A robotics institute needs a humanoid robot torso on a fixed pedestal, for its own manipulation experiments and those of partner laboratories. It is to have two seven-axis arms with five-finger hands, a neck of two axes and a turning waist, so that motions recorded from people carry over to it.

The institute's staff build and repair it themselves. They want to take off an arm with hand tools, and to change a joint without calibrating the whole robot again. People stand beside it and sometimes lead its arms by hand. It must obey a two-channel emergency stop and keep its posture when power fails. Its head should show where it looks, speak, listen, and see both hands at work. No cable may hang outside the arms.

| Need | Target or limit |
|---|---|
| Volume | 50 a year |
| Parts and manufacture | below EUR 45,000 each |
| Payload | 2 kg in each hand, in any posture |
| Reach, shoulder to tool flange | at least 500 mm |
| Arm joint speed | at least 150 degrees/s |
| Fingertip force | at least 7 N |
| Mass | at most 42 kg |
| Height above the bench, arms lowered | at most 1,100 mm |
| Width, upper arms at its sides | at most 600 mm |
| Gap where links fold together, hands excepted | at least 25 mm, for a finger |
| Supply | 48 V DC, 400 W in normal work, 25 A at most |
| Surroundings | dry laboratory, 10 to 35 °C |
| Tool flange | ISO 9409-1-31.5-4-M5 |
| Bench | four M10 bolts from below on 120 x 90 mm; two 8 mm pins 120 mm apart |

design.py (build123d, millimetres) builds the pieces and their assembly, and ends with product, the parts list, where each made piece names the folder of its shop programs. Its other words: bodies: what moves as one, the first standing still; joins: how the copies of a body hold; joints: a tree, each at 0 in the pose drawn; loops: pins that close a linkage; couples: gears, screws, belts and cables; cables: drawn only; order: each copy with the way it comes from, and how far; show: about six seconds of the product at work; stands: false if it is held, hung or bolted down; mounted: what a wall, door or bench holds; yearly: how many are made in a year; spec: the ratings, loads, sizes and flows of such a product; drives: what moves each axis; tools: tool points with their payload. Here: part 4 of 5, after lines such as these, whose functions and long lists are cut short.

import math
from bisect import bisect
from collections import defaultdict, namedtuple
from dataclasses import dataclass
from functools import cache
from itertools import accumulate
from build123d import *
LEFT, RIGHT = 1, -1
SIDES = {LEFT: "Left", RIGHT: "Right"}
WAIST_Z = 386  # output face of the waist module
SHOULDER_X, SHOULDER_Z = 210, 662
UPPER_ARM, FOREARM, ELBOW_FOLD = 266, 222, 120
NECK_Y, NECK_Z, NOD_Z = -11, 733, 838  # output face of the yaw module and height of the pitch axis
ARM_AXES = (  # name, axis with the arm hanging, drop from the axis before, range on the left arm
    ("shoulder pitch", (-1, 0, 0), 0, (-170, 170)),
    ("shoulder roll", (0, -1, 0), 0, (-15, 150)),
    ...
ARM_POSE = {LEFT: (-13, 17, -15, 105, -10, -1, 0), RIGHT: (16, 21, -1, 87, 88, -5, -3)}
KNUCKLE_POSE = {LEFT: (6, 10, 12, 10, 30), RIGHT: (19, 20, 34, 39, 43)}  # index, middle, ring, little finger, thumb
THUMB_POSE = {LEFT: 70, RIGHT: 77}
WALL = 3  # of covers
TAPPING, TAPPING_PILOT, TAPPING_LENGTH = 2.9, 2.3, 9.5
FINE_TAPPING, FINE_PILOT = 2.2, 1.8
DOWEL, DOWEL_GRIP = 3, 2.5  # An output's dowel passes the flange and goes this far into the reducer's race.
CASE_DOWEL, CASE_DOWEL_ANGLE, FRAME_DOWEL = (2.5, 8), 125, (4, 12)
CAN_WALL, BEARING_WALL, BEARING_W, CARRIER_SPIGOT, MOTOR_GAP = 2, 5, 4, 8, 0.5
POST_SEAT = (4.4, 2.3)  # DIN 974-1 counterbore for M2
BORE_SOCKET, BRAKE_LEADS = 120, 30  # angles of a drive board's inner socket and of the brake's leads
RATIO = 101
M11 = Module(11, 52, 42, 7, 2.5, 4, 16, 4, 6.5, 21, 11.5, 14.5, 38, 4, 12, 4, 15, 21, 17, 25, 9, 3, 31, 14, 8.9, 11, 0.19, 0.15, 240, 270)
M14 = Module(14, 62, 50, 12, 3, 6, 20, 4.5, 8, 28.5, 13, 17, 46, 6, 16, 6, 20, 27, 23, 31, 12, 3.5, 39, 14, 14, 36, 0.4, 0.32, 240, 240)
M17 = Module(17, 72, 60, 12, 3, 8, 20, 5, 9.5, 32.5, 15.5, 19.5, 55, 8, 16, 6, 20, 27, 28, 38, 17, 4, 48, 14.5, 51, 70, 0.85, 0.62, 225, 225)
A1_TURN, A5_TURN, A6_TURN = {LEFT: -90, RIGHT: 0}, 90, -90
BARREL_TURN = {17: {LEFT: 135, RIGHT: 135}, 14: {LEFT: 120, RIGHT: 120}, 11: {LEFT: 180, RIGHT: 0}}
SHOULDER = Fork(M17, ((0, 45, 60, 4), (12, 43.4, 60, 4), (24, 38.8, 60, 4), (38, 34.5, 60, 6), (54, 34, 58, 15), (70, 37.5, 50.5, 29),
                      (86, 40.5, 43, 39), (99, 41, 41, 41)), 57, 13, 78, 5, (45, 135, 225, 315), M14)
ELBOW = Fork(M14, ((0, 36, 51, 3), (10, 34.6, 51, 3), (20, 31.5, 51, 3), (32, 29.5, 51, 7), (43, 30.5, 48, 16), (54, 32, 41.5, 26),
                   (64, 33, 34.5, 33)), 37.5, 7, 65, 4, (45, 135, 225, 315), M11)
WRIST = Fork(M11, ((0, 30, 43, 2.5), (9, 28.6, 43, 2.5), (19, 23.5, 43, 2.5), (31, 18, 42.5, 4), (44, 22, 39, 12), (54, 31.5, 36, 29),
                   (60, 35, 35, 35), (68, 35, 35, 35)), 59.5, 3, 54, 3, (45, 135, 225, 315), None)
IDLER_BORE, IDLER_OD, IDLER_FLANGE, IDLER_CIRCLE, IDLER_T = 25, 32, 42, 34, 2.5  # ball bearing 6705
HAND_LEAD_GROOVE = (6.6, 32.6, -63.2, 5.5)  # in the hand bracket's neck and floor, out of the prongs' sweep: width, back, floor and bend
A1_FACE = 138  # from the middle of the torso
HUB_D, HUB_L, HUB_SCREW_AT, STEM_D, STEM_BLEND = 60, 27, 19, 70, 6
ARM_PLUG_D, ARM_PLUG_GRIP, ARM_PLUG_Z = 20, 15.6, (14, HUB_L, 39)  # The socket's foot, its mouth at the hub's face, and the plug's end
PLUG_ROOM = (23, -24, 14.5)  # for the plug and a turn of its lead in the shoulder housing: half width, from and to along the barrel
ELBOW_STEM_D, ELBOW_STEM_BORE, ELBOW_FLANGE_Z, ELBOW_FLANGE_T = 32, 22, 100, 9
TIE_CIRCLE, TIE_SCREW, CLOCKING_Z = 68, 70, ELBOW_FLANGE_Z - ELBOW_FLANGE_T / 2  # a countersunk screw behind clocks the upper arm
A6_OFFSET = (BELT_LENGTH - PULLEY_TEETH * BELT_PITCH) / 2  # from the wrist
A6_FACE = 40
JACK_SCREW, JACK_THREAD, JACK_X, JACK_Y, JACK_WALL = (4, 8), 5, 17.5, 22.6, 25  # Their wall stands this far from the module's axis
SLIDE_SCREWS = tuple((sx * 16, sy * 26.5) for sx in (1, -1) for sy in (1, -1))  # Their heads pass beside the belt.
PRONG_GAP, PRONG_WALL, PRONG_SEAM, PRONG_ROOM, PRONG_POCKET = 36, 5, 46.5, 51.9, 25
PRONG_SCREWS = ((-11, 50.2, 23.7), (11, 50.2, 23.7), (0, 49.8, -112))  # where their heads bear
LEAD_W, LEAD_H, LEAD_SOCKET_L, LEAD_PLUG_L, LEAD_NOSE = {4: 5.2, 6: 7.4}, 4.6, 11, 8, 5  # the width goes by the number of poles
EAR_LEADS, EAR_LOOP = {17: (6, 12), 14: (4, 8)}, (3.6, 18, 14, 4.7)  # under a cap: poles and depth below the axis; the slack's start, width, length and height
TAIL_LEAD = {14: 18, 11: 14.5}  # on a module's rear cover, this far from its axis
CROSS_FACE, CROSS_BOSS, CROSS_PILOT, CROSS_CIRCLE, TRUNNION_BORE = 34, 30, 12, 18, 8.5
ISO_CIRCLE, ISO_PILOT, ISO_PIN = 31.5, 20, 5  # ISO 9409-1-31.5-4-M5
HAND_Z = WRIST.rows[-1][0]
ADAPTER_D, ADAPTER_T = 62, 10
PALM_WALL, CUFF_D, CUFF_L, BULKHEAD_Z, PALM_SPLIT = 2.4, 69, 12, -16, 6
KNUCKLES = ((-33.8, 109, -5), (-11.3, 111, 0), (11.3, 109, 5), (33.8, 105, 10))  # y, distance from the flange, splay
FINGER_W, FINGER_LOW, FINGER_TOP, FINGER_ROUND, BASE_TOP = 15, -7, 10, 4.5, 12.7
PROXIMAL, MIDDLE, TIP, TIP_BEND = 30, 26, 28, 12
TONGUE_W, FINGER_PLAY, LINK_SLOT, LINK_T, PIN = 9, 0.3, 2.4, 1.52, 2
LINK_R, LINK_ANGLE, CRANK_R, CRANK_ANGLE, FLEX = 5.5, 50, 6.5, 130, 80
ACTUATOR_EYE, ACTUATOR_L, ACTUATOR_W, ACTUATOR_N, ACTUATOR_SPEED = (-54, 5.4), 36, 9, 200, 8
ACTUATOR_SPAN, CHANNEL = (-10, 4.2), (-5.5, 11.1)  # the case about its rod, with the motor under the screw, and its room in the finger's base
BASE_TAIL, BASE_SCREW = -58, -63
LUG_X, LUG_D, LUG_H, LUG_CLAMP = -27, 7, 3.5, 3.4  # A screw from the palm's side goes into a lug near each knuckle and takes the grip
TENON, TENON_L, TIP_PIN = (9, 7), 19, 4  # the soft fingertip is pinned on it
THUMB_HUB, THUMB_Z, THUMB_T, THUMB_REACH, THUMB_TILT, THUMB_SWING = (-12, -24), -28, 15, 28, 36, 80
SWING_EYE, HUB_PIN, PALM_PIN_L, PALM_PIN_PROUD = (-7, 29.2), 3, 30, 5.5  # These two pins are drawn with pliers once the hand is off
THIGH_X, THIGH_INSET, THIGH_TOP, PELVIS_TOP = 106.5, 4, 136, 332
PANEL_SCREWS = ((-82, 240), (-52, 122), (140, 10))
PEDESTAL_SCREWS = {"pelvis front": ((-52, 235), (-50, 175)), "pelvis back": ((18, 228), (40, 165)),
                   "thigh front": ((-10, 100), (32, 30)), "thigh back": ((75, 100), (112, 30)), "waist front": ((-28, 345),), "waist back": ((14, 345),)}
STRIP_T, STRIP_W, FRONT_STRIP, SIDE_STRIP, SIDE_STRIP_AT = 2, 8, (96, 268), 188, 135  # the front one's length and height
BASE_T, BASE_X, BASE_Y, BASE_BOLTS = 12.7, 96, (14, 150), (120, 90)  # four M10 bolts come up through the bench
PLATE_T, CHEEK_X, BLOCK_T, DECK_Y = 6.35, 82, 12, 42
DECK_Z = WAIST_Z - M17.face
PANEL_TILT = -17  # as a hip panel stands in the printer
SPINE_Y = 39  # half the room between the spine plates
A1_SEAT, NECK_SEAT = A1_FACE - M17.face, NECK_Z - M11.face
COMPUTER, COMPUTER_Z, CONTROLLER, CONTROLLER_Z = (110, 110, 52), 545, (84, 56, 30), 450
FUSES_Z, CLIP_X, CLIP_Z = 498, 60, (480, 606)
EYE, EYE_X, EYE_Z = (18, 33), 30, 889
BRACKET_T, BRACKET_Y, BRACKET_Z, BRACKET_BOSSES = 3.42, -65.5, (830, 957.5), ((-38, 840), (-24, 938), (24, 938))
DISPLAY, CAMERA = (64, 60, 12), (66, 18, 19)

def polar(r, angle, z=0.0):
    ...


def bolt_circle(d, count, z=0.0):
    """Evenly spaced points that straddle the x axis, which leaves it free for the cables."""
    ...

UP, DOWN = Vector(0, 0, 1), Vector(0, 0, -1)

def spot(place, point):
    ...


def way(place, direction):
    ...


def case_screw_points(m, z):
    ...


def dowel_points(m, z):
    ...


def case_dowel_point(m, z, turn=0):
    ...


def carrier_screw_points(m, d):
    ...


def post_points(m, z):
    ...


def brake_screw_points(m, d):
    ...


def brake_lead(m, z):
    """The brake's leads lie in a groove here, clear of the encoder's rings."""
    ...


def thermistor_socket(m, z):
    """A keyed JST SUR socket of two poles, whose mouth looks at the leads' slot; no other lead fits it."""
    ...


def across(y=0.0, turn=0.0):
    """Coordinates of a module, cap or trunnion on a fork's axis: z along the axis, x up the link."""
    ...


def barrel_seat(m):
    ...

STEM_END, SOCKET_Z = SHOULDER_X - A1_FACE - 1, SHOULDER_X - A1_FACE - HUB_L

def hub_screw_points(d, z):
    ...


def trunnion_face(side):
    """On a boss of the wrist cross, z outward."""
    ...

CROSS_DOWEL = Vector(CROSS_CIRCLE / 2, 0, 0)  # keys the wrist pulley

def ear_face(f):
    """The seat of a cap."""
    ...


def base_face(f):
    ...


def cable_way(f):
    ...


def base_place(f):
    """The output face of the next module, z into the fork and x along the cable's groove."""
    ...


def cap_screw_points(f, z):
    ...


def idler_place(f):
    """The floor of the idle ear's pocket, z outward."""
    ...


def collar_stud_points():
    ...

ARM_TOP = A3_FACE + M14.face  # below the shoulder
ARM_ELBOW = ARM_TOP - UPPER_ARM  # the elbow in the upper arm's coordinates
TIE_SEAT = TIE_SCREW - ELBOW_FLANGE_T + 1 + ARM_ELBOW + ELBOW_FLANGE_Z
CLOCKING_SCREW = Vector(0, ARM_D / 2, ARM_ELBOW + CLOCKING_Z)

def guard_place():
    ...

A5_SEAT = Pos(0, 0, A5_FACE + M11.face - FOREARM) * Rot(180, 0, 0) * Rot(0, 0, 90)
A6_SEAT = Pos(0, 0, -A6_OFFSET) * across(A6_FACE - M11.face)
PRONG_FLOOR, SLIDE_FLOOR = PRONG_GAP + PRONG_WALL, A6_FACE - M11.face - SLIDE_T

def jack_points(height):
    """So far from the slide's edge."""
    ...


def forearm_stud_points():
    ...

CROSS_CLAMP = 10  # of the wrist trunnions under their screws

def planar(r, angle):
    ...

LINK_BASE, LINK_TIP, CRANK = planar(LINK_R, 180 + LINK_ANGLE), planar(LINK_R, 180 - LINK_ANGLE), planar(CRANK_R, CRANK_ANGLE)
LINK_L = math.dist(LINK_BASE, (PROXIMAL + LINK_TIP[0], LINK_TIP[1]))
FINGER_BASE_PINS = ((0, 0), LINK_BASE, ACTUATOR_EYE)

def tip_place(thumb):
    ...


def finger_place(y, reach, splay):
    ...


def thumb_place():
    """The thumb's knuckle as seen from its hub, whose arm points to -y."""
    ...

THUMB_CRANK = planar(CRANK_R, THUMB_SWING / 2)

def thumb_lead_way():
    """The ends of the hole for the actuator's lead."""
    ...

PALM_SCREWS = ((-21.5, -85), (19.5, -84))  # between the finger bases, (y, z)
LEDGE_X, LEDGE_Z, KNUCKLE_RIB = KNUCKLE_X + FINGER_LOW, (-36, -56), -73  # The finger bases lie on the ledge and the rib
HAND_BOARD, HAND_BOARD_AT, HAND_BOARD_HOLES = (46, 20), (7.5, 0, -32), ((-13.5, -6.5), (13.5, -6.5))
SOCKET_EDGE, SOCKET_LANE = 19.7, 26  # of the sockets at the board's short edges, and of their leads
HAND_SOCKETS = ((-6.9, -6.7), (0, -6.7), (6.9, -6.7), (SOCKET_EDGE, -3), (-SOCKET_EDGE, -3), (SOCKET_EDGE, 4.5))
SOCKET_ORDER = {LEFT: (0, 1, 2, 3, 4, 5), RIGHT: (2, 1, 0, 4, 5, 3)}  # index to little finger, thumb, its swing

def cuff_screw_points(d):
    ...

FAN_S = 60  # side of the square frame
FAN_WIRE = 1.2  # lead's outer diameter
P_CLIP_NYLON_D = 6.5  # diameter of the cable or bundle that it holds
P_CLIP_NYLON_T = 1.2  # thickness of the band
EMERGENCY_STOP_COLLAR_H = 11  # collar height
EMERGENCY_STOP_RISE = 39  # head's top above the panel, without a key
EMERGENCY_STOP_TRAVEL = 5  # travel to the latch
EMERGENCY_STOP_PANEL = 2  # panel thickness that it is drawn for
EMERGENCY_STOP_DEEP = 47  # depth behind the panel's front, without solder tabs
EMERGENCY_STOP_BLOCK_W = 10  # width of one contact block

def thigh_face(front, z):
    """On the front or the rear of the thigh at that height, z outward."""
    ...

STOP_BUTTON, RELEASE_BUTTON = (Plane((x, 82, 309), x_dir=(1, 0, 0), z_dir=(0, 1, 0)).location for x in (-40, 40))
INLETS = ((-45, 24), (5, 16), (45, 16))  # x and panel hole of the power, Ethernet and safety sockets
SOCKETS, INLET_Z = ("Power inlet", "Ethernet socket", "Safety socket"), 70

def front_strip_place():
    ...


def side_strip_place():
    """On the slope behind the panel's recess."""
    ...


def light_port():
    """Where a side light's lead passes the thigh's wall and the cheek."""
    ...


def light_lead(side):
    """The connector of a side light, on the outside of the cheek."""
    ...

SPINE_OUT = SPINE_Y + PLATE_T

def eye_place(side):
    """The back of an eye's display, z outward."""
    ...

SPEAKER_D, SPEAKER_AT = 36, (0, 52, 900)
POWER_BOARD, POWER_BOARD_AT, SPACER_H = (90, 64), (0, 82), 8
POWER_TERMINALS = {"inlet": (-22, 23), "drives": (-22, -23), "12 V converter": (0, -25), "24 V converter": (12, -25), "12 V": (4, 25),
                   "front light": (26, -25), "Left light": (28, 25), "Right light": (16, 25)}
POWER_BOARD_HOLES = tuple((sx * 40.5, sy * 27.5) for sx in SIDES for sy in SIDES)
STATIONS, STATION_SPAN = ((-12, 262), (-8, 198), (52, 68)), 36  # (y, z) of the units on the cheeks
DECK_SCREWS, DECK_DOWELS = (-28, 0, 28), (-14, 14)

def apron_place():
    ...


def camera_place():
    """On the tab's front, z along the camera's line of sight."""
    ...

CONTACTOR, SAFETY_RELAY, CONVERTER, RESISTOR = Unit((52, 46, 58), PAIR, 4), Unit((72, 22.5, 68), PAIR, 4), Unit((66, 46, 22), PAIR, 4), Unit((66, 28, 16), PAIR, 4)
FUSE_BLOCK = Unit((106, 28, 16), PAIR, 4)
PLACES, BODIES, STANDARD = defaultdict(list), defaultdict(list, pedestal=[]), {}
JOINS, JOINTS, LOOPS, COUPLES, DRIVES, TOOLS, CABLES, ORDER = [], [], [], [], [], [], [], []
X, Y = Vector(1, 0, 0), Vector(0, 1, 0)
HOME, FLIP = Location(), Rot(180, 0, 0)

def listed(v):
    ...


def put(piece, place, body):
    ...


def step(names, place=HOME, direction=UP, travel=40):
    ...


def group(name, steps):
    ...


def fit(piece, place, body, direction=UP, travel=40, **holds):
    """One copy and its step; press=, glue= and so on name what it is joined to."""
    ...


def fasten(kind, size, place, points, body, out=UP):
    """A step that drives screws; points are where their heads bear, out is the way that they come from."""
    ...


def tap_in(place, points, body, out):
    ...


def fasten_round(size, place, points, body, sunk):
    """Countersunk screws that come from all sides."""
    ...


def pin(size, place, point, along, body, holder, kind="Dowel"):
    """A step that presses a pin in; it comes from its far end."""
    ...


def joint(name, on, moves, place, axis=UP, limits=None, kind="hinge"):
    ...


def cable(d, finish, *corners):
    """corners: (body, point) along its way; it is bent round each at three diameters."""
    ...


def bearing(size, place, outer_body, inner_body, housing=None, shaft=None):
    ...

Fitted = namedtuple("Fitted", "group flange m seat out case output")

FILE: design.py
def joint_module(m, name, seat, out, case, output, speed=180, drives=None, turn=0):
    """One module, built on the bench. seat: its case's coordinates; out: its output's; turn: how far it is turned in its seat."""
    n, rotor, size, seat = m.size, f"{name} rotor", 6702 if m is M11 else 6704, seat * Rot(0, 0, turn)
    housing, first = fit(f"Motor housing {n}", seat, case)
    stator, bond = fit(f"Motor {n} stator", seat, case, DOWN, glue=housing)
    shaft, start = fit(f"Rotor shaft {n}", seat, rotor)
    magnets, slide = fit(f"Motor {n} rotor", seat, rotor, DOWN, 50, glue=shaft)
    carrier, close = fit(f"Brake carrier {n}", seat, case, DOWN)
    front = bearing(size, seat * Pos(0, 0, m.front_z), case, rotor, None, shaft)
    rear = bearing(size, seat * Pos(0, 0, m.back_z - BEARING_W), case, rotor, None, shaft)
    spring = fit(f"Wave spring {size}", seat * Pos(0, 0, m.back_z - BEARING_W - 0.5), case, DOWN)[1]
    brake = [put(f"Brake {n} body", seat, case), put(f"Brake {n} disc", seat, rotor)]
    gear = [put(f"Reducer {n} housing", seat, case), put(f"Reducer {n} output", out, output), fit(f"Reducer {n} wave generator", seat, rotor, press=shaft)[0]]
    JOINS.append([front[0], gear[0], "glue"])
    seal = put(f"O-ring {n}", seat * Pos(0, 0, m.plate - 2.5), case)
    spindle = group(f"{name} spindle", [start, slide, step(front, seat), step(rear, seat, DOWN), step(gear, seat), step(seal, seat, DOWN, 75)])
    flange, lay = fit(f"Output flange {n}", out, output)
    tube, push = fit(f"Cable tube {n}", out, output, DOWN, 15, glue=flange)
    hollow = group(f"{name} flange", [lay, push, fit(f"Bore liner {n}", out, output, UP, 95, glue=tube)[1], fit(f"Felt ring {size}", out * Pos(0, 0, m.plate), output, DOWN, 80, press=tube)[1]])
    under = seat * Pos(0, 0, m.board_z)
    board, start = fit(f"Drive board {n}", under * FLIP, case)
    drive = group(f"{name} drive", [start, fit(f"Encoder head {size}", under, case, solder=board)[1], fit(f"Tail bush {size}", under, case, glue=board)[1]])
    steps = [first, pin(CASE_DOWEL, seat, case_dowel_point(m, m.plate - CASE_DOWEL[1]), UP, case, housing), bond, step(spindle, seat, UP, 75),
             fasten("Cap", (m.screw, int(m.ring_z - 0.5)), seat, case_screw_points(m, m.ring_z), case), spring, close,
             *fasten_round((2, 5), seat, carrier_screw_points(m, m.body_d), case, 0.2), step(brake, seat, DOWN), *fasten_round((2, 8), seat, brake_screw_points(m, m.board_d), case, 0.2),
             fit(f"Motor encoder ring {size}", seat * Pos(0, 0, m.encoder_z), rotor, DOWN, press=shaft)[1], step(hollow, seat, UP, 95),
             fit(f"Output encoder ring {size}", out * Pos(0, 0, m.encoder_z), output, DOWN, glue=tube)[1], step(drive, seat, DOWN), fit(f"Rear cover {n}", seat, case, DOWN)[1],
             fasten("Cap", (2, 8), seat, post_points(m, m.rear + POST_SEAT[1]), case, DOWN)]
    joint(rotor, case, rotor, seat)
    COUPLES.append({"follows": rotor, "drive": name, "ratio": RATIO, "between": gear[:0:-1], "unit": True})
    DRIVES.append({"joint": drives or name, "by": [stator, magnets], "rated": m.rated, "peak": m.peak, "speed": speed, "brake": True})
    harness(*corners(case, seat, Y, *((m.can_d / 2 - 0.8, 0, z) for z in (m.stack_z - m.stack, m.cover_z))), finishes=PHASES, d=1, pitch=1.05)
    lane, plug = m.can_d / 2 - 1.95, thermistor_socket(m, m.cover_z - 0.9) + Y
    harness((case, seat, (lane, 0, m.carrier_z + 0.8), Y), (case, seat, (lane, 0, plug.Z - 0.4), X + Y), (case, seat, plug, X), finishes=["white plastic"] * 2, d=0.4, pitch=0.6)  # thermistor
    harness(*corners(case, seat, polar(1, BRAKE_LEADS + 90), *(brake_lead(m, z) for z in (m.brake_end + 1, m.board_z))), finishes=WIRES[::2], d=0.8, pitch=1.27)  # brake
    return Fitted(group(f"{name} module", steps), flange, m, seat, out * Pos(0, 0, m.face), case, output)


def mounted(j):
    """The steps that put a module into its link."""
    m = j.m
    return [step(j.group, j.seat, UP, 90), fasten("Cap", (m.screw, m.screw_length), j.seat, bolt_circle(m.mount_circle, m.screws, m.ring_z), j.case)]


def bolted(j, dowels, clamp=None):
    """The steps that fix the next link on a module's output."""
    m = j.m
    length = (10, 12)[dowels - 1] if m is M11 else (12, 16)[dowels - 1]
    pins = [pin((DOWEL, length), j.out, p, UP, j.output, j.flange) for p in dowel_points(m, m.race_z - m.face - DOWEL_GRIP)[:dowels]]
    return pins, fasten("Cap", (3, 10 if clamp else m.out_length), j.out, bolt_circle(m.out_circle, m.out_screws, clamp or m.clamp), j.output)


def seated(j, link, travel=40):
    """A link goes onto a module's flange, over one dowel."""
    pins, screws = bolted(j, 1)
    return [*pins, step(link, j.out, UP, travel), screws]


def last(piece):
    return f"{piece}-{len(PLACES[piece])}"


def in_line(poles, place, body, host):
    """Two steps: a connector's socket is stuck down on an adhesive pad, and its plug is latched in."""
    socket_half, stick = fit(f"Lead socket {poles}", place, body, UP, 15, glue=host)
    return [stick, fit(f"Lead plug {poles}", place, body, -X, LEAD_NOSE + 1, snap=socket_half)[1]]


def ear_lead(f):
    """The connector in a driven ear's pocket, in line with the drilling."""
    m = f.module
    return Plane((0, m.ear_gap + m.clamp, -EAR_LEADS[m.size][1]), x_dir=DOWN, z_dir=Y).location


def twist_lead(j):
    """The connector on the tail of the arm's twist module."""
    return j.seat * Rot(0, 0, BORE_SOCKET - 90) * Plane((TAIL_LEAD[14], 2, j.m.rear), x_dir=-Y, z_dir=DOWN).location


def forearm_lead(side):
    """The connectors on the tail of the sixth module: that from the elbow's side at -x, that to the wrist at +x."""
    return Plane((side * TAIL_LEAD[11], A6_FACE - M11.face + M11.rear, 5 - A6_OFFSET), x_dir=DOWN, z_dir=-Y).location


def with_leads(j, steps):
    """A module with the connectors that go on it at the bench."""
    return j._replace(group=group(f"{j.group[1:]} with leads", [step(j.group), *steps]))


def barrel_joint(f, name, housing, fork, barrel_at, fork_at, case, output, side):
    """A barrel with its module goes between the ears of a fork. Gives the module, the barrel as a group, and the steps after it is in."""
    m = f.module
    j = joint_module(m, name, barrel_at * barrel_seat(m), fork_at * barrel_seat(m), case, output, turn=BARREL_TURN[m.size][side])
    shell, first = fit(housing, barrel_at, case)
    idler = fork_at * idler_place(f)
    trunnion, enter = fit(f"Idler trunnion {m.clamp}", idler, output)
    rings = bearing(6705, barrel_at * across(m.ear_gap - 0.5 - BEARING_W, 180), case, output, shell)
    unit = group(f"{name} barrel", [first, step(rings, barrel_at, -Y), *mounted(j)])
    pins, screws = bolted(j, 2)
    steps = [*pins, screws, enter, fasten("Button", (3, 6 if m is M11 else 8), idler, bolt_circle(IDLER_CIRCLE, 3, IDLER_T), output)]
    if f.next:
        steps += in_line(EAR_LEADS[m.size][0], fork_at * ear_lead(f), output, fork)
    for turn in (0, 180):
        seat = fork_at * across(ear_face(f), turn)
        steps += [fit(f"{name.split()[1].capitalize()} cap", seat, output)[1], fasten("Cap", (2, 5), seat, cap_screw_points(f, 1.2), output)]
    return j, unit, steps


# ---- Harness. A corner of its way is (body, coordinates, point, the way in which its wires lie side by side).

WIRE_D, WIRE_PITCH = 1.6, 1.7
WIRES = ("red plastic", "green plastic", "black plastic")  # supply, bus, 0 V
PHASES = ("red plastic", "yellow plastic", "blue plastic")


def abreast(count, *corners, pitch=WIRE_PITCH):
    """The ways of so many wires that lie side by side."""
    sides, sense = [], 1
    for _, place, _, beside in corners:
        side = way(place, beside)
        sense = -sense if sides and sense * side.dot(sides[-1]) < -0.001 else sense
        sides.append(side * sense)
    return [[(body, spot(place, p) + side * ((k - (count - 1) / 2) * pitch)) for (body, place, p, _), side in zip(corners, sides)] for k in range(count)]


def harness(*corners, finishes=WIRES, d=WIRE_D, pitch=WIRE_PITCH, starts=((), (), ())):
    """starts: the corners of each wire before they run together."""
    for finish, start, rest in zip(finishes, starts, abreast(len(finishes), *corners, pitch=pitch)):
        cable(d, finish, *start, *rest)


def corners(body, place, beside, *points):
    return [(body, place, p, beside) for p in points]


def over_the_tail(j, aside=0.0):
    """From the inner socket of a drive board to the middle of the bore, or so far aside of it."""
    return corners(j.case, j.seat, polar(1, BORE_SOCKET + 90), *(polar(r, BORE_SOCKET, j.m.cover_z - 1.6) for r in (j.m.board_hole / 2 + 4.5, aside)))


def bore_mouth(j, layer=0.0):
    return corners(j.output, j.out, Y, DOWN * 9 + X * layer)


def up_the_bore(j):
    return over_the_tail(j) + bore_mouth(j)


def toward_socket(j, *points):
    """points: (radius, z) in the plane of a drive board's outer socket."""
    return corners(j.case, j.seat, polar(1, j.m.socket + 90), *(polar(r, j.m.socket, z) for r, z in points))


def board_edge(j, out=-1.0, up=0.0):
    """At the outer socket of a drive board, or so far out and up from it."""
    return toward_socket(j, (j.m.body_d / 2 + out, j.m.cover_z - 1.2 + up))


def through_the_slot(j, z):
    """From the outer socket out through the rear cover's slot, so that the plugged lead passes the bore of a seat."""
    return toward_socket(j, *((j.m.body_d / 2 - 2.5, height) for height in (j.m.cover_z - 1.2, z)))


def to_the_board(j):
    """From the middle of a barrel, between two ribs, to the outer socket."""
    m = j.m
    turn = m.cover_z + (2 if m.lane == m.socket else -1.2)
    return corners(j.case, j.seat, polar(1, m.lane + 90), *(polar(m.body_d / 2 + 2.2, m.lane, z) for z in (m.face - m.ear_gap, turn))) + board_edge(j)


def past_the_board(j, stem):
    """From so far up a barrel's stem, behind the wires of its own board and through the rear cover's slot, into the bore."""
    m = j.m
    middle, lane, rear = m.face - m.ear_gap - WIRE_PITCH, m.body_d / 2 + 2.2 + WIRE_PITCH, m.rear + WIRE_D / 2
    return toward_socket(j, (stem, middle), (lane, middle), (lane, rear), (WIRE_PITCH, rear))


FUSE_OUTLET = Vector(0, SPINE_OUT + FUSE_BLOCK.size[2] / 2, FUSES_Z - FUSE_BLOCK.size[1] / 2)


def branch(x, supply, bus, *shared):
    """Its pair leaves the fuse block at x and passes the rear plate's window; its bus comes from the controller."""
    pair = [[("torso", p) for p in (FUSE_OUTLET + X * (x + dx), FUSE_OUTLET + (x + dx, 0, -20), FUSE_OUTLET + (x + dx, -29, -20), *(Vector(p) + X * dx for p in supply))] for dx in (-WIRE_PITCH, WIRE_PITCH)]
    harness(*shared, starts=(pair[0], [("torso", p) for p in bus], pair[1]))


def drilled(f, layer=0.0, y=None, z=None):
    """The point of a fork's drilling at that y or z; a second layer of wires lies on the outside of the bends."""
    low, high = cable_way(f)
    low, high = (p + (high - low).normalized().cross(X) * layer for p in (low, high))
    return low + (high - low) * ((y - low.Y) / (high.Y - low.Y) if z is None else (z - low.Z) / (high.Z - low.Z))


def to_the_ear(f, place, body, layer=0.0):
    """Out of the bore and round a turn of slack, above the screws' heads, to the plug under the cap."""
    (start, width, length, height), floor = EAR_LOOP, f.module.ear_gap + f.module.clamp
    y, plug = floor + height + layer, spot(ear_lead(f), (-LEAD_PLUG_L, 0, (LEAD_H - WIRE_PITCH) / 2 + layer))
    ways = (((layer - start, floor - 15, 0), UP), ((layer - start, y, 0), UP), ((-width, y, 0), UP + X), ((-width, y, length), X - UP), ((0, y, length), -X - UP), (plug, -X))
    return [(body, place, p, beside) for p, beside in ways]


def through_fork(f, place, body, layer=0.0):
    """From the socket under the cap, down the drilling and along the groove to the next bore."""
    # Here the wires wear a braided sleeve, which isn't drawn
    start, z = spot(ear_lead(f), (LEAD_SOCKET_L, 0, LEAD_H / 2 + layer - 0.4)), 3 - base_face(f) - layer
    return corners(body, place, X, start, drilled(f, layer, y=start.Y), drilled(f, layer, z=z), (0, layer, z))


def from_arm_plug(j, place, layer):
    """A turn of slack round the arm's plug, and down into the barrel's lane."""
    half, _, front = PLUG_ROOM
    out, z, lane = layer - WIRE_PITCH / 2, SOCKET_Z - 6, j.m.body_d / 2 + 2.2 + layer
    x, y = half - 4 + out, front - 2.7 + out
    return (corners(j.case, place, UP, (ARM_PLUG_GRIP / 2, -out, z), (x, -out, z), (x, y, z), (-x, y, z), (-x, -y - 2, z))
            + corners(j.case, place, X + Y, (0, -y - 2, lane)))


def arm_harness(side, modules, shoulder_at, shoulder_fork_at, elbow_fork_at, fore, bracket_at, palm_at):
    """Four fused pairs: to the first joint, to the second, to the third and fourth, and to wrist and hand. The bus goes from board to board."""
    # A module gets its leads on the bench: they are plugged into its board, threaded through its bore and taped along its can.
    # Their free ends are fed ahead of it through the link, and meet those of the next module at a connector with a turn of slack.
    a1, a2, a3, a4, a5, a6, a7 = modules
    red, green, black = WIRES
    x, y = side * CLIP_X, P_CLIP_NYLON_D / 2 + P_CLIP_NYLON_T - SPINE_Y
    branch(side * 22, [(side * 56, 10, 464)], [(side * CONTROLLER[0] / 2, -26, CONTROLLER_Z), (side * 52, -26, CONTROLLER_Z)],
           *corners("torso", HOME, X, (x, y, CLIP_Z[0] - 16), (x, y, CLIP_Z[1] + 22)), *board_edge(a1, 7), *board_edge(a1))
    socket_foot = lambda layer: corners(a1.output, a1.out, Y, (layer, 0, ARM_PLUG_Z[0]))
    for finish, layer in ((red, WIRE_PITCH), (black, -WIRE_PITCH)):
        outlet, z, tail = FUSE_OUTLET + (side * 22, layer, 0), 464 - layer, M17.rear - 12 - layer
        harness(*corners("torso", HOME, X, outlet, (outlet.X, outlet.Y, z), (outlet.X, outlet.Y - 29 - layer, z), (side * 56, 10, z), (x, y - layer, z), (x, y - layer, CLIP_Z[1] + 12)),
                *toward_socket(a1, (30, tail), (-layer, tail)), *socket_foot(layer), finishes=[finish] * 3)
    harness(*over_the_tail(a1), *socket_foot(0), finishes=[green])
    harness(*from_arm_plug(a2, shoulder_at, 0), *to_the_board(a2)[1:])
    third, fourth = (wires := abreast(4, *from_arm_plug(a2, shoulder_at, WIRE_PITCH), *past_the_board(a2, SOCKET_Z)[2:]))[::3], wires[1:3]
    harness(*to_the_ear(SHOULDER, shoulder_fork_at, a2.output), starts=(third[0], *abreast(1, *over_the_tail(a2)), third[1]))
    harness(*to_the_ear(SHOULDER, shoulder_fork_at, a2.output, WIRE_PITCH), finishes=(red, black), starts=fourth)
    harness(*through_fork(SHOULDER, shoulder_fork_at, a2.output), *up_the_bore(a3)[::-1])

    # In the upper arm the elbow's leads reach out of the tube's top, and are plugged before the twist module goes in.
    tail, middle, floor = twist_lead(a3), LEAD_H / 2, ARM_ELBOW + ELBOW_FLANGE_Z + 1
    flat = lambda place, z, *points: [(a3.case, place, (x, y, z), Vector(*beside)) for x, y, beside in points]
    turned = a3.seat * Rot(0, 0, BORE_SOCKET - 90)
    harness(*through_fork(SHOULDER, shoulder_fork_at, a2.output, WIRE_PITCH), *bore_mouth(a3, WIRE_PITCH),
            *flat(turned, M14.rear - middle, (0, -2.5, X), (0, -18, X + Y), (TAIL_LEAD[14], -18, Y - X)), (a3.case, tail, (LEAD_SOCKET_L, 0, middle), Y), finishes=(red, black))
    pair = abreast(2, (a3.case, tail, (-LEAD_PLUG_L, 0, middle), -Y), *flat(turned, M14.rear - middle, (TAIL_LEAD[14], 22, X + Y)),
                   *flat(turned, floor + WIRE_PITCH, (-22, 22, Y - X), (-22, -20, -X - Y), (0, -20, X - Y), (0, 2, X)), *past_the_board(a4, ELBOW_FLANGE_Z - 30))
    harness(*through_the_slot(a3, floor), *flat(a3.seat * Rot(0, 0, M14.socket), floor, (-22, 0, Y - X), (-22, -22, -X - Y), (0, -22, X - Y), (0, -4, X)), *to_the_board(a4))
    harness(*to_the_ear(ELBOW, elbow_fork_at, a4.output), starts=(pair[0], *abreast(1, *over_the_tail(a4)), pair[1]))
    harness(*through_fork(ELBOW, elbow_fork_at, a4.output), *up_the_bore(a5)[::-1])

    # Under the prong cover the leads of the fifth and the seventh module are plugged into those of the sixth.
    inside = lambda *points: [(a6.case, fore, p, beside) for p, beside in points]
    (entry, plug), (outlet, onward) = ([spot(forearm_lead(end), (x, 0, middle)) for x in (LEAD_SOCKET_L, -LEAD_PLUG_L)] for end in (-1, 1))
    slot = lambda j, z: spot(fore.inverse() * j.seat, through_the_slot(j, z)[1][2])
    fifth, sixth, bend, lane = slot(a5, M11.rear - 3), slot(a6, M11.rear - middle), UP * 7.5, 2.6 - PRONG_ROOM
    harness(*through_the_slot(a5, 0)[:1], *inside((fifth, X), ((fifth.X, plug.Y - 11, fifth.Z), X), (plug + bend - Y * 11, X), (plug + bend, X), (plug, X)))
    harness(*inside((slot(a6, M11.cover_z - 1.2), UP), (sixth, UP), ((entry.X, entry.Y, sixth.Z), UP + X), (entry, X)))
    harness(*over_the_tail(a6), *inside(((0, outlet.Y - 6, -A6_OFFSET), X), ((0, outlet.Y - 5, sixth.Z), X + UP), ((outlet.X, outlet.Y - 2, sixth.Z), UP - X), (outlet, -X)))
    harness(*corners(a6.case, fore, X, onward, onward + bend, (onward.X, lane, onward.Z + bend.Z), (0, lane, -25), (0, lane, 0)), *to_the_board(a7))
    x, _, z = HAND_BOARD_AT
    ear, neck, groove = M11.ear_gap + M11.clamp + 2.2, cable_way(WRIST)[0], HAND_LEAD_GROOVE[2] + 1.1
    # The hand's lead gets its plug's housing after it is threaded, and a bead of silicone keeps it in its groove. Its braided sleeve isn't drawn
    harness(*up_the_bore(a7), *corners(a7.output, bracket_at, X, (0, ear, 0), drilled(WRIST, y=ear), neck, (0, neck.Y, groove), (0, 0, groove)),
            *corners(a7.output, palm_at, Y, (0, 0, -8), (side * (x + 2.8), 0, BULKHEAD_Z + 1), (side * (x + 2.8), 0, z + HAND_BOARD[1] / 2 - 1)), finishes=["black plastic"] * 3)

def pedestal_harness(waist):
    """From the sockets in the base to the waist, and up its bore."""
    fixed = lambda *points: [("pedestal", p) for p in points]
    pair = lambda beside, *points, d=3: harness(*corners("pedestal", HOME, beside, *points), finishes=WIRES[::2], d=d, pitch=d + 0.4)
    lamp = lambda *runs: harness(*(c for beside, *points in runs for c in corners("pedestal", HOME, beside, *points)), finishes=WIRES[::2], d=0.8, pitch=1.2)
    tail = lambda x, depth: spot(thigh_face(False, INLET_Z), (x, 0, -depth))
    terminal = lambda name, lift=0: Vector(*POWER_BOARD_AT, BASE_T + SPACER_H + 1.6 + lift) + Vector(*POWER_TERMINALS[name])
    (power, _), (ethernet, _), (safety, _) = INLETS
    (_, high), (_, middle), (_, low) = STATIONS
    contactor, relay, converter, resistor = (CHEEK_X - unit.size[2] for unit in (CONTACTOR, SAFETY_RELAY, CONVERTER, RESISTOR))
    pair(X, tail(power, 19), tail(power, 34), terminal("inlet", 18), terminal("inlet"))
    pair(Y, terminal("drives"), terminal("drives", 90), (4, 42, 215), (4, 2, high - 12), (contactor, 2, high - 12))
    pair(Y, (contactor, -26, high), (-contactor, -26, high))
    pair(Y, (-contactor, -30, high - 14), (-6, -30, high - 14), (-6, -20, 150), (40, 40, low), (resistor, 40, low))
    cable(3, "grey rubber", *fixed(terminal("12 V converter"), terminal("12 V converter", 34), (-converter, 60, low - 10)))
    cable(3, "grey rubber", *fixed(terminal("24 V converter"), terminal("24 V converter", 70), (-40, 12, middle - 14), (-converter, 12, middle - 14)))
    cable(2, "grey rubber", *fixed((-converter, 76, low), (-36, 76, low), terminal("12 V", 20), terminal("12 V")))
    cable(2, "grey rubber", *fixed((-converter, -32, middle), (relay, -32, middle)))
    for sx, sy in ((sx, sy) for sx in SIDES for sy in SIDES):  # a pair to each of the stop button's two contacts
        start = [spot(STOP_BUTTON, (sx * EMERGENCY_STOP_BLOCK_W / 2, sy * reach, z - EMERGENCY_STOP_DEEP)) for reach, z in ((15, 8), (26, 8), (26, -6 - 2 * sy))]
        y, z = 20 + 2 * sx, middle + 3 * sy
        cable(WIRE_D, "yellow plastic", *fixed(*start, (start[-1].X, start[-1].Y, z), (-10, y, z), (relay, y, z)))
    for sx, sy in ((sx, sy) for sx in SIDES for sy in SIDES):  # a pair from each of the release button's contacts, up the middle of the bore to the controller
        start = [spot(RELEASE_BUTTON, (sx * EMERGENCY_STOP_BLOCK_W / 2, sy * reach, z - EMERGENCY_STOP_DEEP)) for reach, z in ((15, 8), (26, 8), (26, -8 - 2 * sy))]
        at, under = Vector(sx, -sy) * 0.6, start[-1] + DOWN * 50 * (sy < 0)
        cable(1, "blue plastic", *fixed(*start, *[under] * (sy < 0), (at.X, under.Y, under.Z), at + UP * under.Z),
              *(("torso", at + p) for p in (UP * (WAIST_Z + 20), (-10, -22, WAIST_Z + 24), (-10, -22, CONTROLLER_Z - CONTROLLER[1] / 2))))
    cable(3, "yellow rubber", *fixed(tail(safety, 19), tail(safety, 34), (45, 20, 150), (45, 20, middle - SAFETY_RELAY.size[1] / 2)))
    for side in SIDES:
        cable(2, "yellow rubber", *fixed((35 + 10 * side, -20, middle + SAFETY_RELAY.size[1] / 2), (35 + 10 * side, -20, 222), (side * 52, -20, 230), (side * 52, -20, high - CONTACTOR.size[1] / 2)))
        flipped = lambda v: Vector(side * v.X, v.Y, v.Z)
        (_, y, z), (socket_end, plug_end) = light_port(), (spot(light_lead(side), (x, 0, LEAD_H / 2)) for x in (LEAD_SOCKET_L, -LEAD_PLUG_L))
        slack = [(side * (THIGH_X - 9), *p) for p in ((y, z), (104, 82), (56, 82))] + [(plug_end.X, 56, plug_end.Z)]  # lets the hip panel stand a hand's width off
        lamp((Y, flipped(spot(side_strip_place(), (SIDE_STRIP / 2 - 14, 0, -5))), flipped(light_port()), slack[0]), (X, *slack[1:], plug_end))
        lamp((UP, socket_end, socket_end + Y * 5), (Y, (socket_end.X, y, z), (side * 60, y, z), terminal(f"{SIDES[side]} light", 16), terminal(f"{SIDES[side]} light")))
    pair(X, *(spot(front_strip_place(), (FRONT_STRIP[0] / 2 - 14, 0, -depth)) for depth in (5, 50)), (34, -50, 175), terminal("front light", 50), terminal("front light"), d=0.8)
    to_fuses = lambda x: [(x, 20, 448), FUSE_OUTLET + (x, 0, -36), FUSE_OUTLET + X * x]
    risers = (("red plastic", [(-contactor, 2, high + 10), (-4, 1, high + 10)], 422, to_fuses(-7)),
              ("black plastic", [(-contactor, -4, high + 10), (-2, -3, high + 10)], 434, to_fuses(-3)),
              ("grey rubber", [(-converter, -12, middle + 12), (-2, -12, middle + 12), (2, -4, high + 10)], 406, [(2, -18, 412), (2, -18, CONTROLLER_Z - CONTROLLER[1] / 2)]),
              ("grey rubber", [(-converter, 30, low + 12), (-14, 30, low + 12), (-8, 12, 215), (4, 0, high + 10)], COMPUTER_Z - COMPUTER[1] / 2, []),
              ("green rubber", [tail(ethernet, 19), tail(ethernet, 40), (6, 52, 200), (3, 10, high + 10)], COMPUTER_Z - COMPUTER[1] / 2, []))
    for k, (finish, start, top, end) in enumerate(risers, 1):
        at = polar(3.6, BORE_SOCKET + 60 * k)
        cable(3, finish, *fixed(*start, at + UP * (DECK_Z + M17.rear - 6)), *(("torso", p) for p in (at + UP * WAIST_Z, at + UP * top, *end)))
    branch(-14, [(-14, 16, 440)], [(-14, CONTROLLER[2] - SPINE_Y, 440), (-14, 8, 440)],
           *corners("torso", HOME, polar(1, BORE_SOCKET - 90), *(polar(3.9, BORE_SOCKET, z) for z in (412, WAIST_Z))), *over_the_tail(waist, 3.9)[::-1])


def head_harness(yaw, nod):
    """From controller and computer to the fan, the neck and the head."""
    back, top = CONTROLLER[2] - SPINE_Y, COMPUTER_Z + COMPUTER[1] / 2
    branch(12, [], [(36, back, 470), (36, 18, 470)], *corners("torso", HOME, X, (36, 18, 486), (36, 18, top + 15)), *board_edge(yaw, 5, -34), *board_edge(yaw, 5), *board_edge(yaw))
    wires, usb = (Vector(0, NECK_Y) + polar(r, BORE_SOCKET) for r in (1.4, -1.3))
    harness(*over_the_tail(yaw, 1.4), *corners("neck", HOME, polar(1, BORE_SOCKET + 90), wires + UP * (NECK_Z + 25), (-24, NECK_Y + 26, NOD_Z - 30)), *board_edge(nod))
    cable(3, "black rubber", *[("torso", p) for p in ((20, -28, top), (20, -28, top + 15), usb + UP * (top + 48))],
          *[("neck", p) for p in (usb + UP * (NECK_Z + 25), (-4, NECK_Y - 30, NOD_Z - 35), (-4, NECK_Y - 30, NOD_Z + 10))],
          *[("head", p) for p in ((-4, NECK_Y - 30, 915), (-4, BRACKET_Y - BRACKET_T, 915))])
    below, entry = (spot(camera_place(), (0, -CAMERA[1] / 2 - drop, 12)) for drop in (6, 0))
    cable(2, "black rubber", *[("head", p) for p in ((0, below.Y, EYE_Z + DISPLAY[1] / 2), below, entry)])
    for side in SIDES:
        cable(0.6, "black plastic", *[("head", p) for p in (eye_place(side).position, spot(eye_place(side), DOWN * 5), (side * (EYE_X - 1), BRACKET_Y - BRACKET_T - DISPLAY[2], EYE_Z))])
    cable(2, "black rubber", *[("head", p) for p in ((5, BRACKET_Y - BRACKET_T, 915), (5, 0, 915), Vector(SPEAKER_AT) - Y * 30, Vector(SPEAKER_AT) - Y * 12)])
    cable(3, "green rubber", *[("torso", (20, -20, z)) for z in (CONTROLLER_Z + CONTROLLER[1] / 2, top - COMPUTER[1])])
    y, z = SPINE_Y - FAN_WIRE / 2 - 0.1, COMPUTER_Z - FAN_S / 2 - 12
    harness(*corners("torso", HOME, X, (0, y, z), (0, y, z - 6), (0, COMPUTER[2] - SPINE_Y, z - 6)), finishes=WIRES[::2], d=FAN_WIRE - 0.1, pitch=FAN_WIRE)


# ---- Fingers

def middle_angle(knuckle):
    """How far the link bends the middle joint."""
    turned = lambda p, a: Vector(*p).rotate(Axis.Z, -a)
    low, high = knuckle - 15, knuckle + 15
    for _ in range(30):
        mid = (low + high) / 2
        long = (turned((PROXIMAL, 0), knuckle) + turned(LINK_TIP, knuckle + mid) - Vector(*LINK_BASE)).length > LINK_L
        low, high = (low, mid) if long else (mid, high)
    return mid


def actuator_length(knuckle):
    return math.dist(ACTUATOR_EYE, planar(CRANK_R, CRANK_ANGLE - knuckle))


def pointing(start, end):
    """In a finger's plane, at start, with x toward end."""
    return Pos(start) * Rot(0, -math.degrees(math.atan2(end.Z - start.Z, end.X - start.X)), 0)


def actuator(name, base, driven, place, eye, crank, stroke):
    """A linear actuator between two pins: its parts, and the line in which it lies."""
    line = place * pointing(eye, crank)
    length = (crank - eye).length
    parts = [put("Finger actuator case", line, f"{name} actuator"), put("Finger actuator rod", line * Pos(length, 0, 0), f"{name} rod")]
    joint(f"{name} actuator", base, f"{name} actuator", line, Y)
    joint(f"{name} push", f"{name} actuator", f"{name} rod", line, X, [end - length for end in stroke], "slide")
    LOOPS.append({"between": [f"{name} rod", driven], "at": listed(spot(place, crank)), "axis": listed(way(place, Y))})
    return parts, line


def finger_drive(joint_name, parts, rated, speed):
    # The actuator has no brake: its lead screw locks itself
    DRIVES.append({"joint": joint_name, "by": parts, "rated": round(rated, 2), "peak": round(1.3 * rated, 2), "speed": round(speed), "brake": True})


def finger(name, place, base, base_body, angle):
    """The steps that build a finger on its base."""
    flat = lambda p: Vector(p[0], 0, p[1])
    cross_pin = lambda at, p, length, body, holder: pin((PIN, length), at, flat(p) - Y * (length / 2), Y, body, holder, "Knurled pin")
    first, second = Rot(0, angle, 0), Rot(0, angle, 0) * Pos(PROXIMAL, 0, 0) * Rot(0, middle_angle(angle), 0)
    near, far, rod_body = f"{name} proximal", f"{name} middle", f"{name} link"
    proximal, middle = put("Proximal phalanx", place * first, near), put("Thumb tip" if "thumb" in name else "Middle phalanx", place * second, far)
    tip_at = place * second * tip_place("thumb" in name)
    capped = [fit("Fingertip", tip_at, far, X, 25)[1], pin((PIN, 14), tip_at, (TIP_PIN, -7, 0), Y, far, middle, "Pin")]
    bar = place * pointing(flat(LINK_BASE), spot(second, flat(LINK_TIP)))
    link = put("Finger link", bar * Pos(0, LINK_T / 2, 0) * Rot(90, 0, 0), rod_body)
    parts, line = actuator(name, base_body, near, place, flat(ACTUATOR_EYE), spot(first, flat(CRANK)), [actuator_length(0), actuator_length(FLEX)])
    finger_drive(f"{name} push", parts, ACTUATOR_N, ACTUATOR_SPEED)
    joint(f"{name} knuckle", base_body, near, place, Y)
    joint(f"{name} middle joint", near, far, place * second, Y)
    joint(rod_body, base_body, rod_body, bar, Y)
    LOOPS.append({"between": [rod_body, far], "at": listed(spot(place * second, flat(LINK_TIP))), "axis": listed(way(place, Y))})
    end = group(f"{name} tip", [step(middle), *capped, step(link, bar, -X, 15), cross_pin(place * second, LINK_TIP, 8, far, middle)])
    digit = group(f"{name} phalanges", [step(proximal), step(end, bar, X, 50), cross_pin(place * first, (PROXIMAL, 0), 14, near, proximal),
                                        step(parts, line, -X, 20), cross_pin(place * first, CRANK, 8, near, proximal)])
    return group(name, [step(base), step(digit, line, X, 70), *(cross_pin(place, p, length, base_body, base) for p, length in zip(FINGER_BASE_PINS, (15, 14, 14)))]), line


def actuator_lead(body, board, socket_at, *start, on_edge=False):
    """Supply, data and 0 V from an actuator to its socket; at the board's short edges the pins lie in a row along y."""
    x, y = socket_at
    out, row = (X * math.copysign(1, x), Y) if abs(x) > HAND_BOARD[0] / 4 else (-Y, X)
    lane, end = (Vector(x, y, 4) + out * reach for reach in (SOCKET_LANE - SOCKET_EDGE, 1.7))
    harness(*start, (body, board, lane, (UP if on_edge else row) * 1.4), (body, board, end, row * 1.4), finishes=["black plastic"] * 3, d=0.6, pitch=0.7)


def hand(side, place, body):
    """The steps that put a hand on its adapter. Its back goes on last, once the wrist's lead is plugged into the board."""
    word = SIDES[side]
    mirrored = lambda v: Vector(side * Vector(v).X, Vector(v).Y, Vector(v).Z)
    twin = lambda at: place * Plane(mirrored(at.position), x_dir=mirrored(way(at, X)), z_dir=mirrored(way(at, UP))).location
    palm, first = fit(f"{word} palm", place, body)
    swing, name = Pos(*THUMB_HUB, THUMB_Z) * Rot(0, 0, -THUMB_POSE[side]), f"{word.lower()} thumb"
    hub = place * Pos(mirrored(swing.position)) * Rot(0, 0, -side * THUMB_POSE[side])
    thumb, line = finger(name, twin(swing * thumb_place()), put(f"{word} thumb base", hub, name), name, KNUCKLE_POSE[side][4])
    joint(f"{name} swing", body, name, hub, UP * -side, (-THUMB_POSE[side], THUMB_SWING - THUMB_POSE[side]))
    level = Pos(0, 0, THUMB_Z) * Rot(-90, 0, 0)
    in_level = lambda p: spot(level.inverse(), p)
    eye = Vector(*SWING_EYE, THUMB_Z)
    crank = lambda a: spot(Pos(*THUMB_HUB, THUMB_Z) * Rot(0, 0, -a), (*THUMB_CRANK, 0))
    parts, swing_line = actuator(f"{name} swing", body, name, twin(level), in_level(eye), in_level(crank(THUMB_POSE[side])), [(crank(a) - eye).length for a in (0, THUMB_SWING)])
    finger_drive(f"{name} swing", parts, ACTUATOR_N * THUMB_CRANK[0] / 1000, math.degrees(ACTUATOR_SPEED / CRANK_R))
    palm_pin = lambda d, at: pin((d, PALM_PIN_L), place, mirrored((*at, BULKHEAD_Z + PALM_PIN_PROUD - PALM_PIN_L)), UP, body, palm, "Knurled pin")
    steps = [first, step(thumb, hub, -Y, 50), palm_pin(HUB_PIN, THUMB_HUB), step(parts, place, X * side), palm_pin(PIN, SWING_EYE),
             pin((PIN, 14), hub, mirrored((*THUMB_CRANK, -7)), UP, name, f"{word} thumb base-1", "Knurled pin")]
    board = place * Plane(mirrored(HAND_BOARD_AT), x_dir=Y * side, z_dir=X * side).location
    *sockets, thumb_socket, swing_socket = (HAND_SOCKETS[k] for k in SOCKET_ORDER[side])
    actuator_lead(body, board, thumb_socket, (f"{name} actuator", line, (3.5, 0, 3.4), Y), *corners(name, hub, X, *map(mirrored, thumb_lead_way())))
    eye_x, under = SWING_EYE[0] + ACTUATOR_SPAN[1], (math.copysign(SOCKET_LANE, swing_socket[0]), swing_socket[1], -4.5)
    actuator_lead(body, board, swing_socket, (f"{name} swing actuator", place, mirrored((eye_x, 5, THUMB_Z)), UP), (body, place, mirrored((eye_x + 4.5, 5, THUMB_Z)), UP), (body, board, under, Y))
    for digit, knuckle, angle, socket_at in zip(("index", "middle", "ring", "little"), KNUCKLES, KNUCKLE_POSE[side], sockets):
        at = twin(finger_place(*knuckle))
        unit, line = finger(f"{word.lower()} {digit} finger", at, put("Finger base", at, body), body, angle)
        steps += [step(unit, at), fasten("Button", (3, 8), at, [(LUG_X, 0, FINGER_LOW - LUG_H - LUG_CLAMP)], body, DOWN), tap_in(at, [(BASE_SCREW, 0, CHANNEL[0])], body, UP)]
        actuator_lead(body, board, socket_at, (f"{word.lower()} {digit} finger actuator", line, (3.5, 0, 3.4), Y), (body, at, (BASE_TAIL - 1.5, 0, ACTUATOR_EYE[1] + 3.5), UP * 1.4), on_edge=True)
    steps += [fit("Hand board", board, body)[1], fasten("Tapping", (FINE_TAPPING, 6.5), board, [(*p, 1.6) for p in HAND_BOARD_HOLES], body)]
    close = [fit(f"{word} hand back", place, body, X * side)[1],
             fasten("Tapping", (FINE_TAPPING, TAPPING_LENGTH), place, [mirrored((LEDGE_X - 2.5, y, z)) for y, z in PALM_SCREWS], body, X * -side)]
    TOOLS.append({"on": palm, "at": listed(spot(place, mirrored((-16, 0, -80)))), "payload_kg": 2})
    cuff = [(mirrored(p), mirrored(inward)) for p, inward in cuff_screw_points(CUFF_D)]
    return [step(group(f"{word.lower()} hand", steps), place, DOWN, 30), *fasten_round((3, 8), place, cuff, body, 0.3), *close]


# ---- Arms

def well_plugs(piece, fork, place, body):
    return [fit(piece, place * Rot(0, 0, turn), body, UP, 25, glue=fork)[1] for turn in (0, 180)]


def arm(side):
    """Builds an arm on the bench. Gives the steps at the torso: before its covers, and after them."""
    word = SIDES[side].lower()
    bodies = ["torso", *(f"{word} {link}" for link in ("shoulder", "shoulder fork", "upper arm", "elbow fork", "forearm", "wrist cross", "hand"))]
    at, frames, names = Pos(side * SHOULDER_X, 0, SHOULDER_Z), [HOME], [None]
    for k, ((name, axis, drop, limits), angle) in enumerate(zip(ARM_AXES, ARM_POSE[side])):
        axis = Vector(axis[0], side * axis[1], side * axis[2])
        at = at * Pos(0, 0, -drop) * Rot(*(axis * angle))
        frames.append(at)
        names.append(f"{word} {name}")
        joint(names[-1], bodies[k], bodies[k + 1], at, axis, [end - angle for end in limits])
    outward, inward = Rot(0, 0, -90 * side), Rot(0, -90 * side, 0)
    sideways = Plane((side * (A1_SEAT - SHOULDER_X), 0, 0), x_dir=UP, z_dir=X * side).location

    bracket_at, cross_at, palm_at = frames[7] * outward, frames[6] * outward, frames[7] * Pos(0, 0, -HAND_Z)
    bracket, first = fit("Hand bracket", bracket_at, bodies[7])
    a7, cross, after = barrel_joint(WRIST, names[7], "Wrist cross", bracket, cross_at, bracket_at, bodies[6], bodies[7], side)
    adapter_at = bracket_at * Pos(0, 0, -HAND_Z)
    wrist = group(f"{word} wrist", [first, *fasten_round((2, 4), bracket_at, collar_stud_points(), bodies[7], 0.3), step(cross, bracket_at, UP, 70), *after,
                                    fit("Hand adapter", adapter_at, bodies[7], DOWN)[1],
                                    pin((ISO_PIN, 12), adapter_at, (ISO_CIRCLE / 2, 0, 6), DOWN, bodies[7], bracket, "Pin"),
                                    fasten("Cap", (5, 12), adapter_at, bolt_circle(ISO_CIRCLE, 4, 5.5 - ADAPTER_T), bodies[7], DOWN)])

    fore = frames[5] * Pos(0, 0, -FOREARM) * Rot(0, 180, 0)
    forearm, first = fit("Forearm", fore, bodies[5])
    elbow_fork_at = frames[4] * outward
    a5 = joint_module(M11, names[5], fore * A5_SEAT, elbow_fork_at * base_place(ELBOW) * Pos(0, 0, -M11.face), bodies[5], bodies[4], turn=A5_TURN)
    drive = f"{word} wrist drive"
    joint(drive, bodies[5], drive, fore * A6_SEAT)
    a6 = joint_module(M11, drive, fore * A6_SEAT, fore * A6_SEAT, bodies[5], drive, drives=names[6], turn=A6_TURN)
    pulleys, belt = [put("Drive pulley", a6.out, drive)], put("Belt", fore, bodies[5])
    sockets, plugs = zip(*(in_line(4, fore * forearm_lead(end), bodies[5], last("Rear cover 11")) for end in SIDES))
    slide = group(f"{word} wrist slide", [fit("Motor slide", fore * A6_SEAT, bodies[5])[1], *mounted(with_leads(a6, sockets)), *seated(a6, pulleys[0])])
    steps = [first, *fasten_round((2, 4), fore, forearm_stud_points(), bodies[5], 0.3), *mounted(a5), step(slide, fore, Y, 90), fasten("Set", JACK_SCREW, fore, jack_points(JACK_SCREW[1]), bodies[5])]
    later = [step(belt, fore, Y, 20)]
    for piece, prong in (("Wrist pulley", 1), ("Wrist trunnion", -1)):
        face = cross_at * trunnion_face(-side * prong)
        trunnion, enter = fit(piece, face, bodies[6])
        pulleys.append(trunnion)
        steps.append(step(bearing(6705, fore * across(PRONG_FLOOR - BEARING_W, 90 - 90 * prong), bodies[5], bodies[6], forearm), fore, Y * prong))
        key = [pin((DOWEL, 12), face, CROSS_DOWEL + DOWN * 5, UP, bodies[6], last("Wrist cross"))] if prong > 0 else []
        liner = [fit("Trunnion liner", face, bodies[6], glue=trunnion)[1]] if prong < 0 else []
        later += [enter, *key, *liner, fasten("Cap", (3, 16), face, bolt_circle(CROSS_CIRCLE, 4, CROSS_CLAMP), bodies[6])]
    COUPLES.append({"follows": drive, "drive": names[6], "between": pulleys[:2], "belt": belt})
    steps += [step(wrist, fore, UP, 90), *later, fasten("Cap", (3, 14), fore * A6_SEAT, [(*p, 0) for p in SLIDE_SCREWS], bodies[5]), *plugs]
    for turn in (0, 180):
        lid = fore * Rot(0, 0, turn)
        steps += [fit("Prong cover", lid, bodies[5], Y)[1], fasten("Cap", (1.6, 8), lid, PRONG_SCREWS, bodies[5], Y)]

    fork = put("Elbow fork", elbow_fork_at, bodies[4])
    steps += [*seated(a5, fork), *well_plugs("Elbow plug", fork, elbow_fork_at, bodies[4])]
    elbow_at, upper_at = frames[3] * Pos(0, 0, -UPPER_ARM) * outward, frames[3] * Pos(0, 0, -ARM_TOP)
    a4, barrel_unit, after = barrel_joint(ELBOW, names[4], "Elbow housing", fork, elbow_at, elbow_fork_at, bodies[3], bodies[4], side)
    stem = last("Elbow housing")
    guards = [fit("Elbow guard", upper_at * guard_place() * Rot(turn, 0, 0), bodies[3], Y, glue=stem)[1] for turn in (0, 180)]
    a3 = joint_module(M14, names[3], upper_at, frames[2] * base_place(SHOULDER) * Pos(0, 0, -M14.face), bodies[3], bodies[2])
    a3 = with_leads(a3, in_line(4, twist_lead(a3), bodies[3], last("Rear cover 14")))
    tube, lower = fit("Upper arm", upper_at, bodies[3], UP, 80)
    fork = put("Shoulder fork", frames[2], bodies[2])
    steps += [step(group(f"{word} elbow", [step(barrel_unit), *guards]), elbow_fork_at, UP, 90), *after, lower, fasten("Sunk", (4, 10), upper_at, [CLOCKING_SCREW - Y * 0.2], bodies[3], Y),
              fasten("Cap", (4, TIE_SCREW), upper_at, bolt_circle(TIE_CIRCLE, 4, TIE_SEAT), bodies[3]), fit("Arm strip", upper_at * Rot(0, 0, 90 + 90 * side), bodies[3], X, glue=tube)[1],
              *mounted(a3), *seated(a3, fork), *well_plugs("Shoulder plug", fork, frames[2], bodies[2])]
    shoulder_at = frames[1] * inward
    a2, barrel_unit, after = barrel_joint(SHOULDER, names[2], "Shoulder housing", fork, shoulder_at, frames[2], bodies[1], bodies[2], side)
    limb = group(f"{word} arm", [*steps, step(barrel_unit, frames[2], UP, 100), *after, *hand(side, palm_at, bodies[7])])

    block_at = Pos(side * SHOULDER_X, 0, SHOULDER_Z) * sideways
    a1 = joint_module(M17, names[1], block_at, frames[1] * sideways, "torso", bodies[1], turn=A1_TURN[side])
    arm_harness(side, (a1, a2, a3, a4, a5, a6, a7), shoulder_at, frames[2], elbow_fork_at, fore, bracket_at, palm_at)
    hub, plug_at = put("Shoulder hub", a1.out, bodies[1]), shoulder_at * Pos(0, 0, SHOULDER_X - A1_FACE) * FLIP
    return block_at, [*mounted(a1), *seated(a1, hub), fit("Arm socket", plug_at, bodies[1], glue=hub)[1]], [
        fit("Arm plug", plug_at, bodies[1])[1], step(limb, HOME, X * side, 60), *fasten_round((5, 12), shoulder_at, hub_screw_points(STEM_D, STEM_END + 1 - HUB_SCREW_AT), bodies[1], 0.5)]


# ---- Pedestal, torso and head

def bolt_on(piece, unit, place, body, behind):
    """A unit on a plate, with screws from the plate's far side."""
    length = 12 if unit.thread == 4 else 8
    return [fit(piece, place, body, UP, 30)[1], fasten("Cap", (unit.thread, length), place, [(*p, -behind) for p in unit.holes], body, DOWN)]


def light(piece, tape, place, host):
    return [fit(tape, place * Pos(0, 0, -5), "pedestal", glue=host)[1], fit(piece, place * Pos(0, 0, -STRIP_T), "pedestal", glue=host)[1]]


def in_panel(piece, d, place):
    return [fit(piece, place, "pedestal", UP, 50)[1], fit(f"Panel nut M{d}", place, "pedestal", DOWN)[1]]


def button(name, place, rise):
    """Its contacts are clipped on after the nut."""
    body = name.lower()
    joint(body, "pedestal", body, place * Pos(0, 0, rise), DOWN, (0, EMERGENCY_STOP_TRAVEL), "slide")
    return [step([put(f"{name} body", place, "pedestal"), put(f"{name} head", place, body)], place, UP, 50),
            fit(f"{name} nut", place * Pos(0, 0, EMERGENCY_STOP_PANEL - WALL), "pedestal", DOWN)[1], fit(f"{name} contacts", place, "pedestal", DOWN)[1]]

def pedestal():
    """The steps of its frame, and those of its covers."""
    body = "pedestal"
    base, first = fit("Base plate", HOME, body)
    board = Pos(*POWER_BOARD_AT, BASE_T + SPACER_H)
    steps, walls = [first], []
    for side, units in ((LEFT, (("Contactor", CONTACTOR), ("Safety relay", SAFETY_RELAY), ("Braking resistor", RESISTOR))),
                        (RIGHT, (("Contactor", CONTACTOR), ("Converter 24 V", CONVERTER), ("Converter 12 V", CONVERTER)))):
        steps.append(fit("Cheek", Plane.YZ.offset(side * (CHEEK_X + PLATE_T / 2) - PLATE_T / 2).location, body, Y, weld=base)[1])
        for (piece, unit), (y, z) in zip(units, STATIONS):
            walls.append(bolt_on(piece, unit, Plane((side * CHEEK_X, y, z), x_dir=Y, z_dir=X * -side).location, body, PLATE_T))
    apron, lay = fit("Apron", apron_place(), body)
    JOINS.extend([apron, f"Cheek-{k}", "weld"] for k in (1, 2))
    steps += [lay, step([put("Spacer", board * Pos(*p, -SPACER_H), body) for p in POWER_BOARD_HOLES]), fit("Power board", board, body)[1],
              fasten("Cap", (3, 16), board, [(*p, 1.6) for p in POWER_BOARD_HOLES], body)]
    steps += [s for unit, screws in walls for s in ({**unit, "from": [0, 1, 0], "travel": 140}, screws)]
    steps.append(fit("Deck", Pos(0, 0, DECK_Z), body)[1])
    steps += [pin(FRAME_DOWEL, HOME, (side * (CHEEK_X + PLATE_T - FRAME_DOWEL[1]), y, DECK_Z - BLOCK_T / 2), X * side, body, f"Cheek-{k}") for k, side in enumerate(SIDES, 1) for y in DECK_DOWELS]
    steps += [fasten("Cap", (5, 16), HOME, [(side * (CHEEK_X + PLATE_T), y, DECK_Z - BLOCK_T / 2) for y in DECK_SCREWS], body, X * side) for side in SIDES]
    sockets, plugs = zip(*(in_line(4, light_lead(side), body, f"Cheek-{k}") for k, side in enumerate(SIDES, 1)))
    steps, covers = [*steps, *sockets], []
    for name, points in PEDESTAL_SCREWS.items():
        shell, lay = fit(name.capitalize(), HOME, body)
        extras = {"pelvis front": lambda: light("Front light", "Front LED tape", front_strip_place(), shell),
                  "pelvis back": lambda: button("Stop button", STOP_BUTTON, EMERGENCY_STOP_RISE) + button("Release button", RELEASE_BUTTON, EMERGENCY_STOP_COLLAR_H),
                  "thigh back": lambda: [s for piece, (x, d) in zip(SOCKETS, INLETS) for s in in_panel(piece, d, thigh_face(False, INLET_Z) * Pos(x, 0))]}
        covers.append(step(group(name, [lay, *extras[name]()]) if name in extras else shell, HOME, -Y if "front" in name else Y, 170))
        covers += [fasten("Button", (4, 10), HOME, [(side * (CHEEK_X + PLATE_T + 3.5), y, z) for y, z in points], body, X * side) for side in SIDES]
    for (side, word), plug in zip(SIDES.items(), plugs):
        panel, lay = fit(f"{word} hip panel", Rot(-PANEL_TILT, 0, 0), body)
        at = side_strip_place()
        flipped = lambda v: Vector(side * v.X, v.Y, v.Z)
        at = Plane(flipped(at.position), x_dir=flipped(way(at, X)), z_dir=flipped(way(at, UP))).location
        covers += [plug, step(group(f"{word.lower()} hip", [lay, *light("Side light", "Side LED tape", at, panel)]), HOME, X * side),
                   tap_in(HOME, [(side * (THIGH_X + 2.5), y, z) for y, z in PANEL_SCREWS], body, X * side)]
    return steps, covers
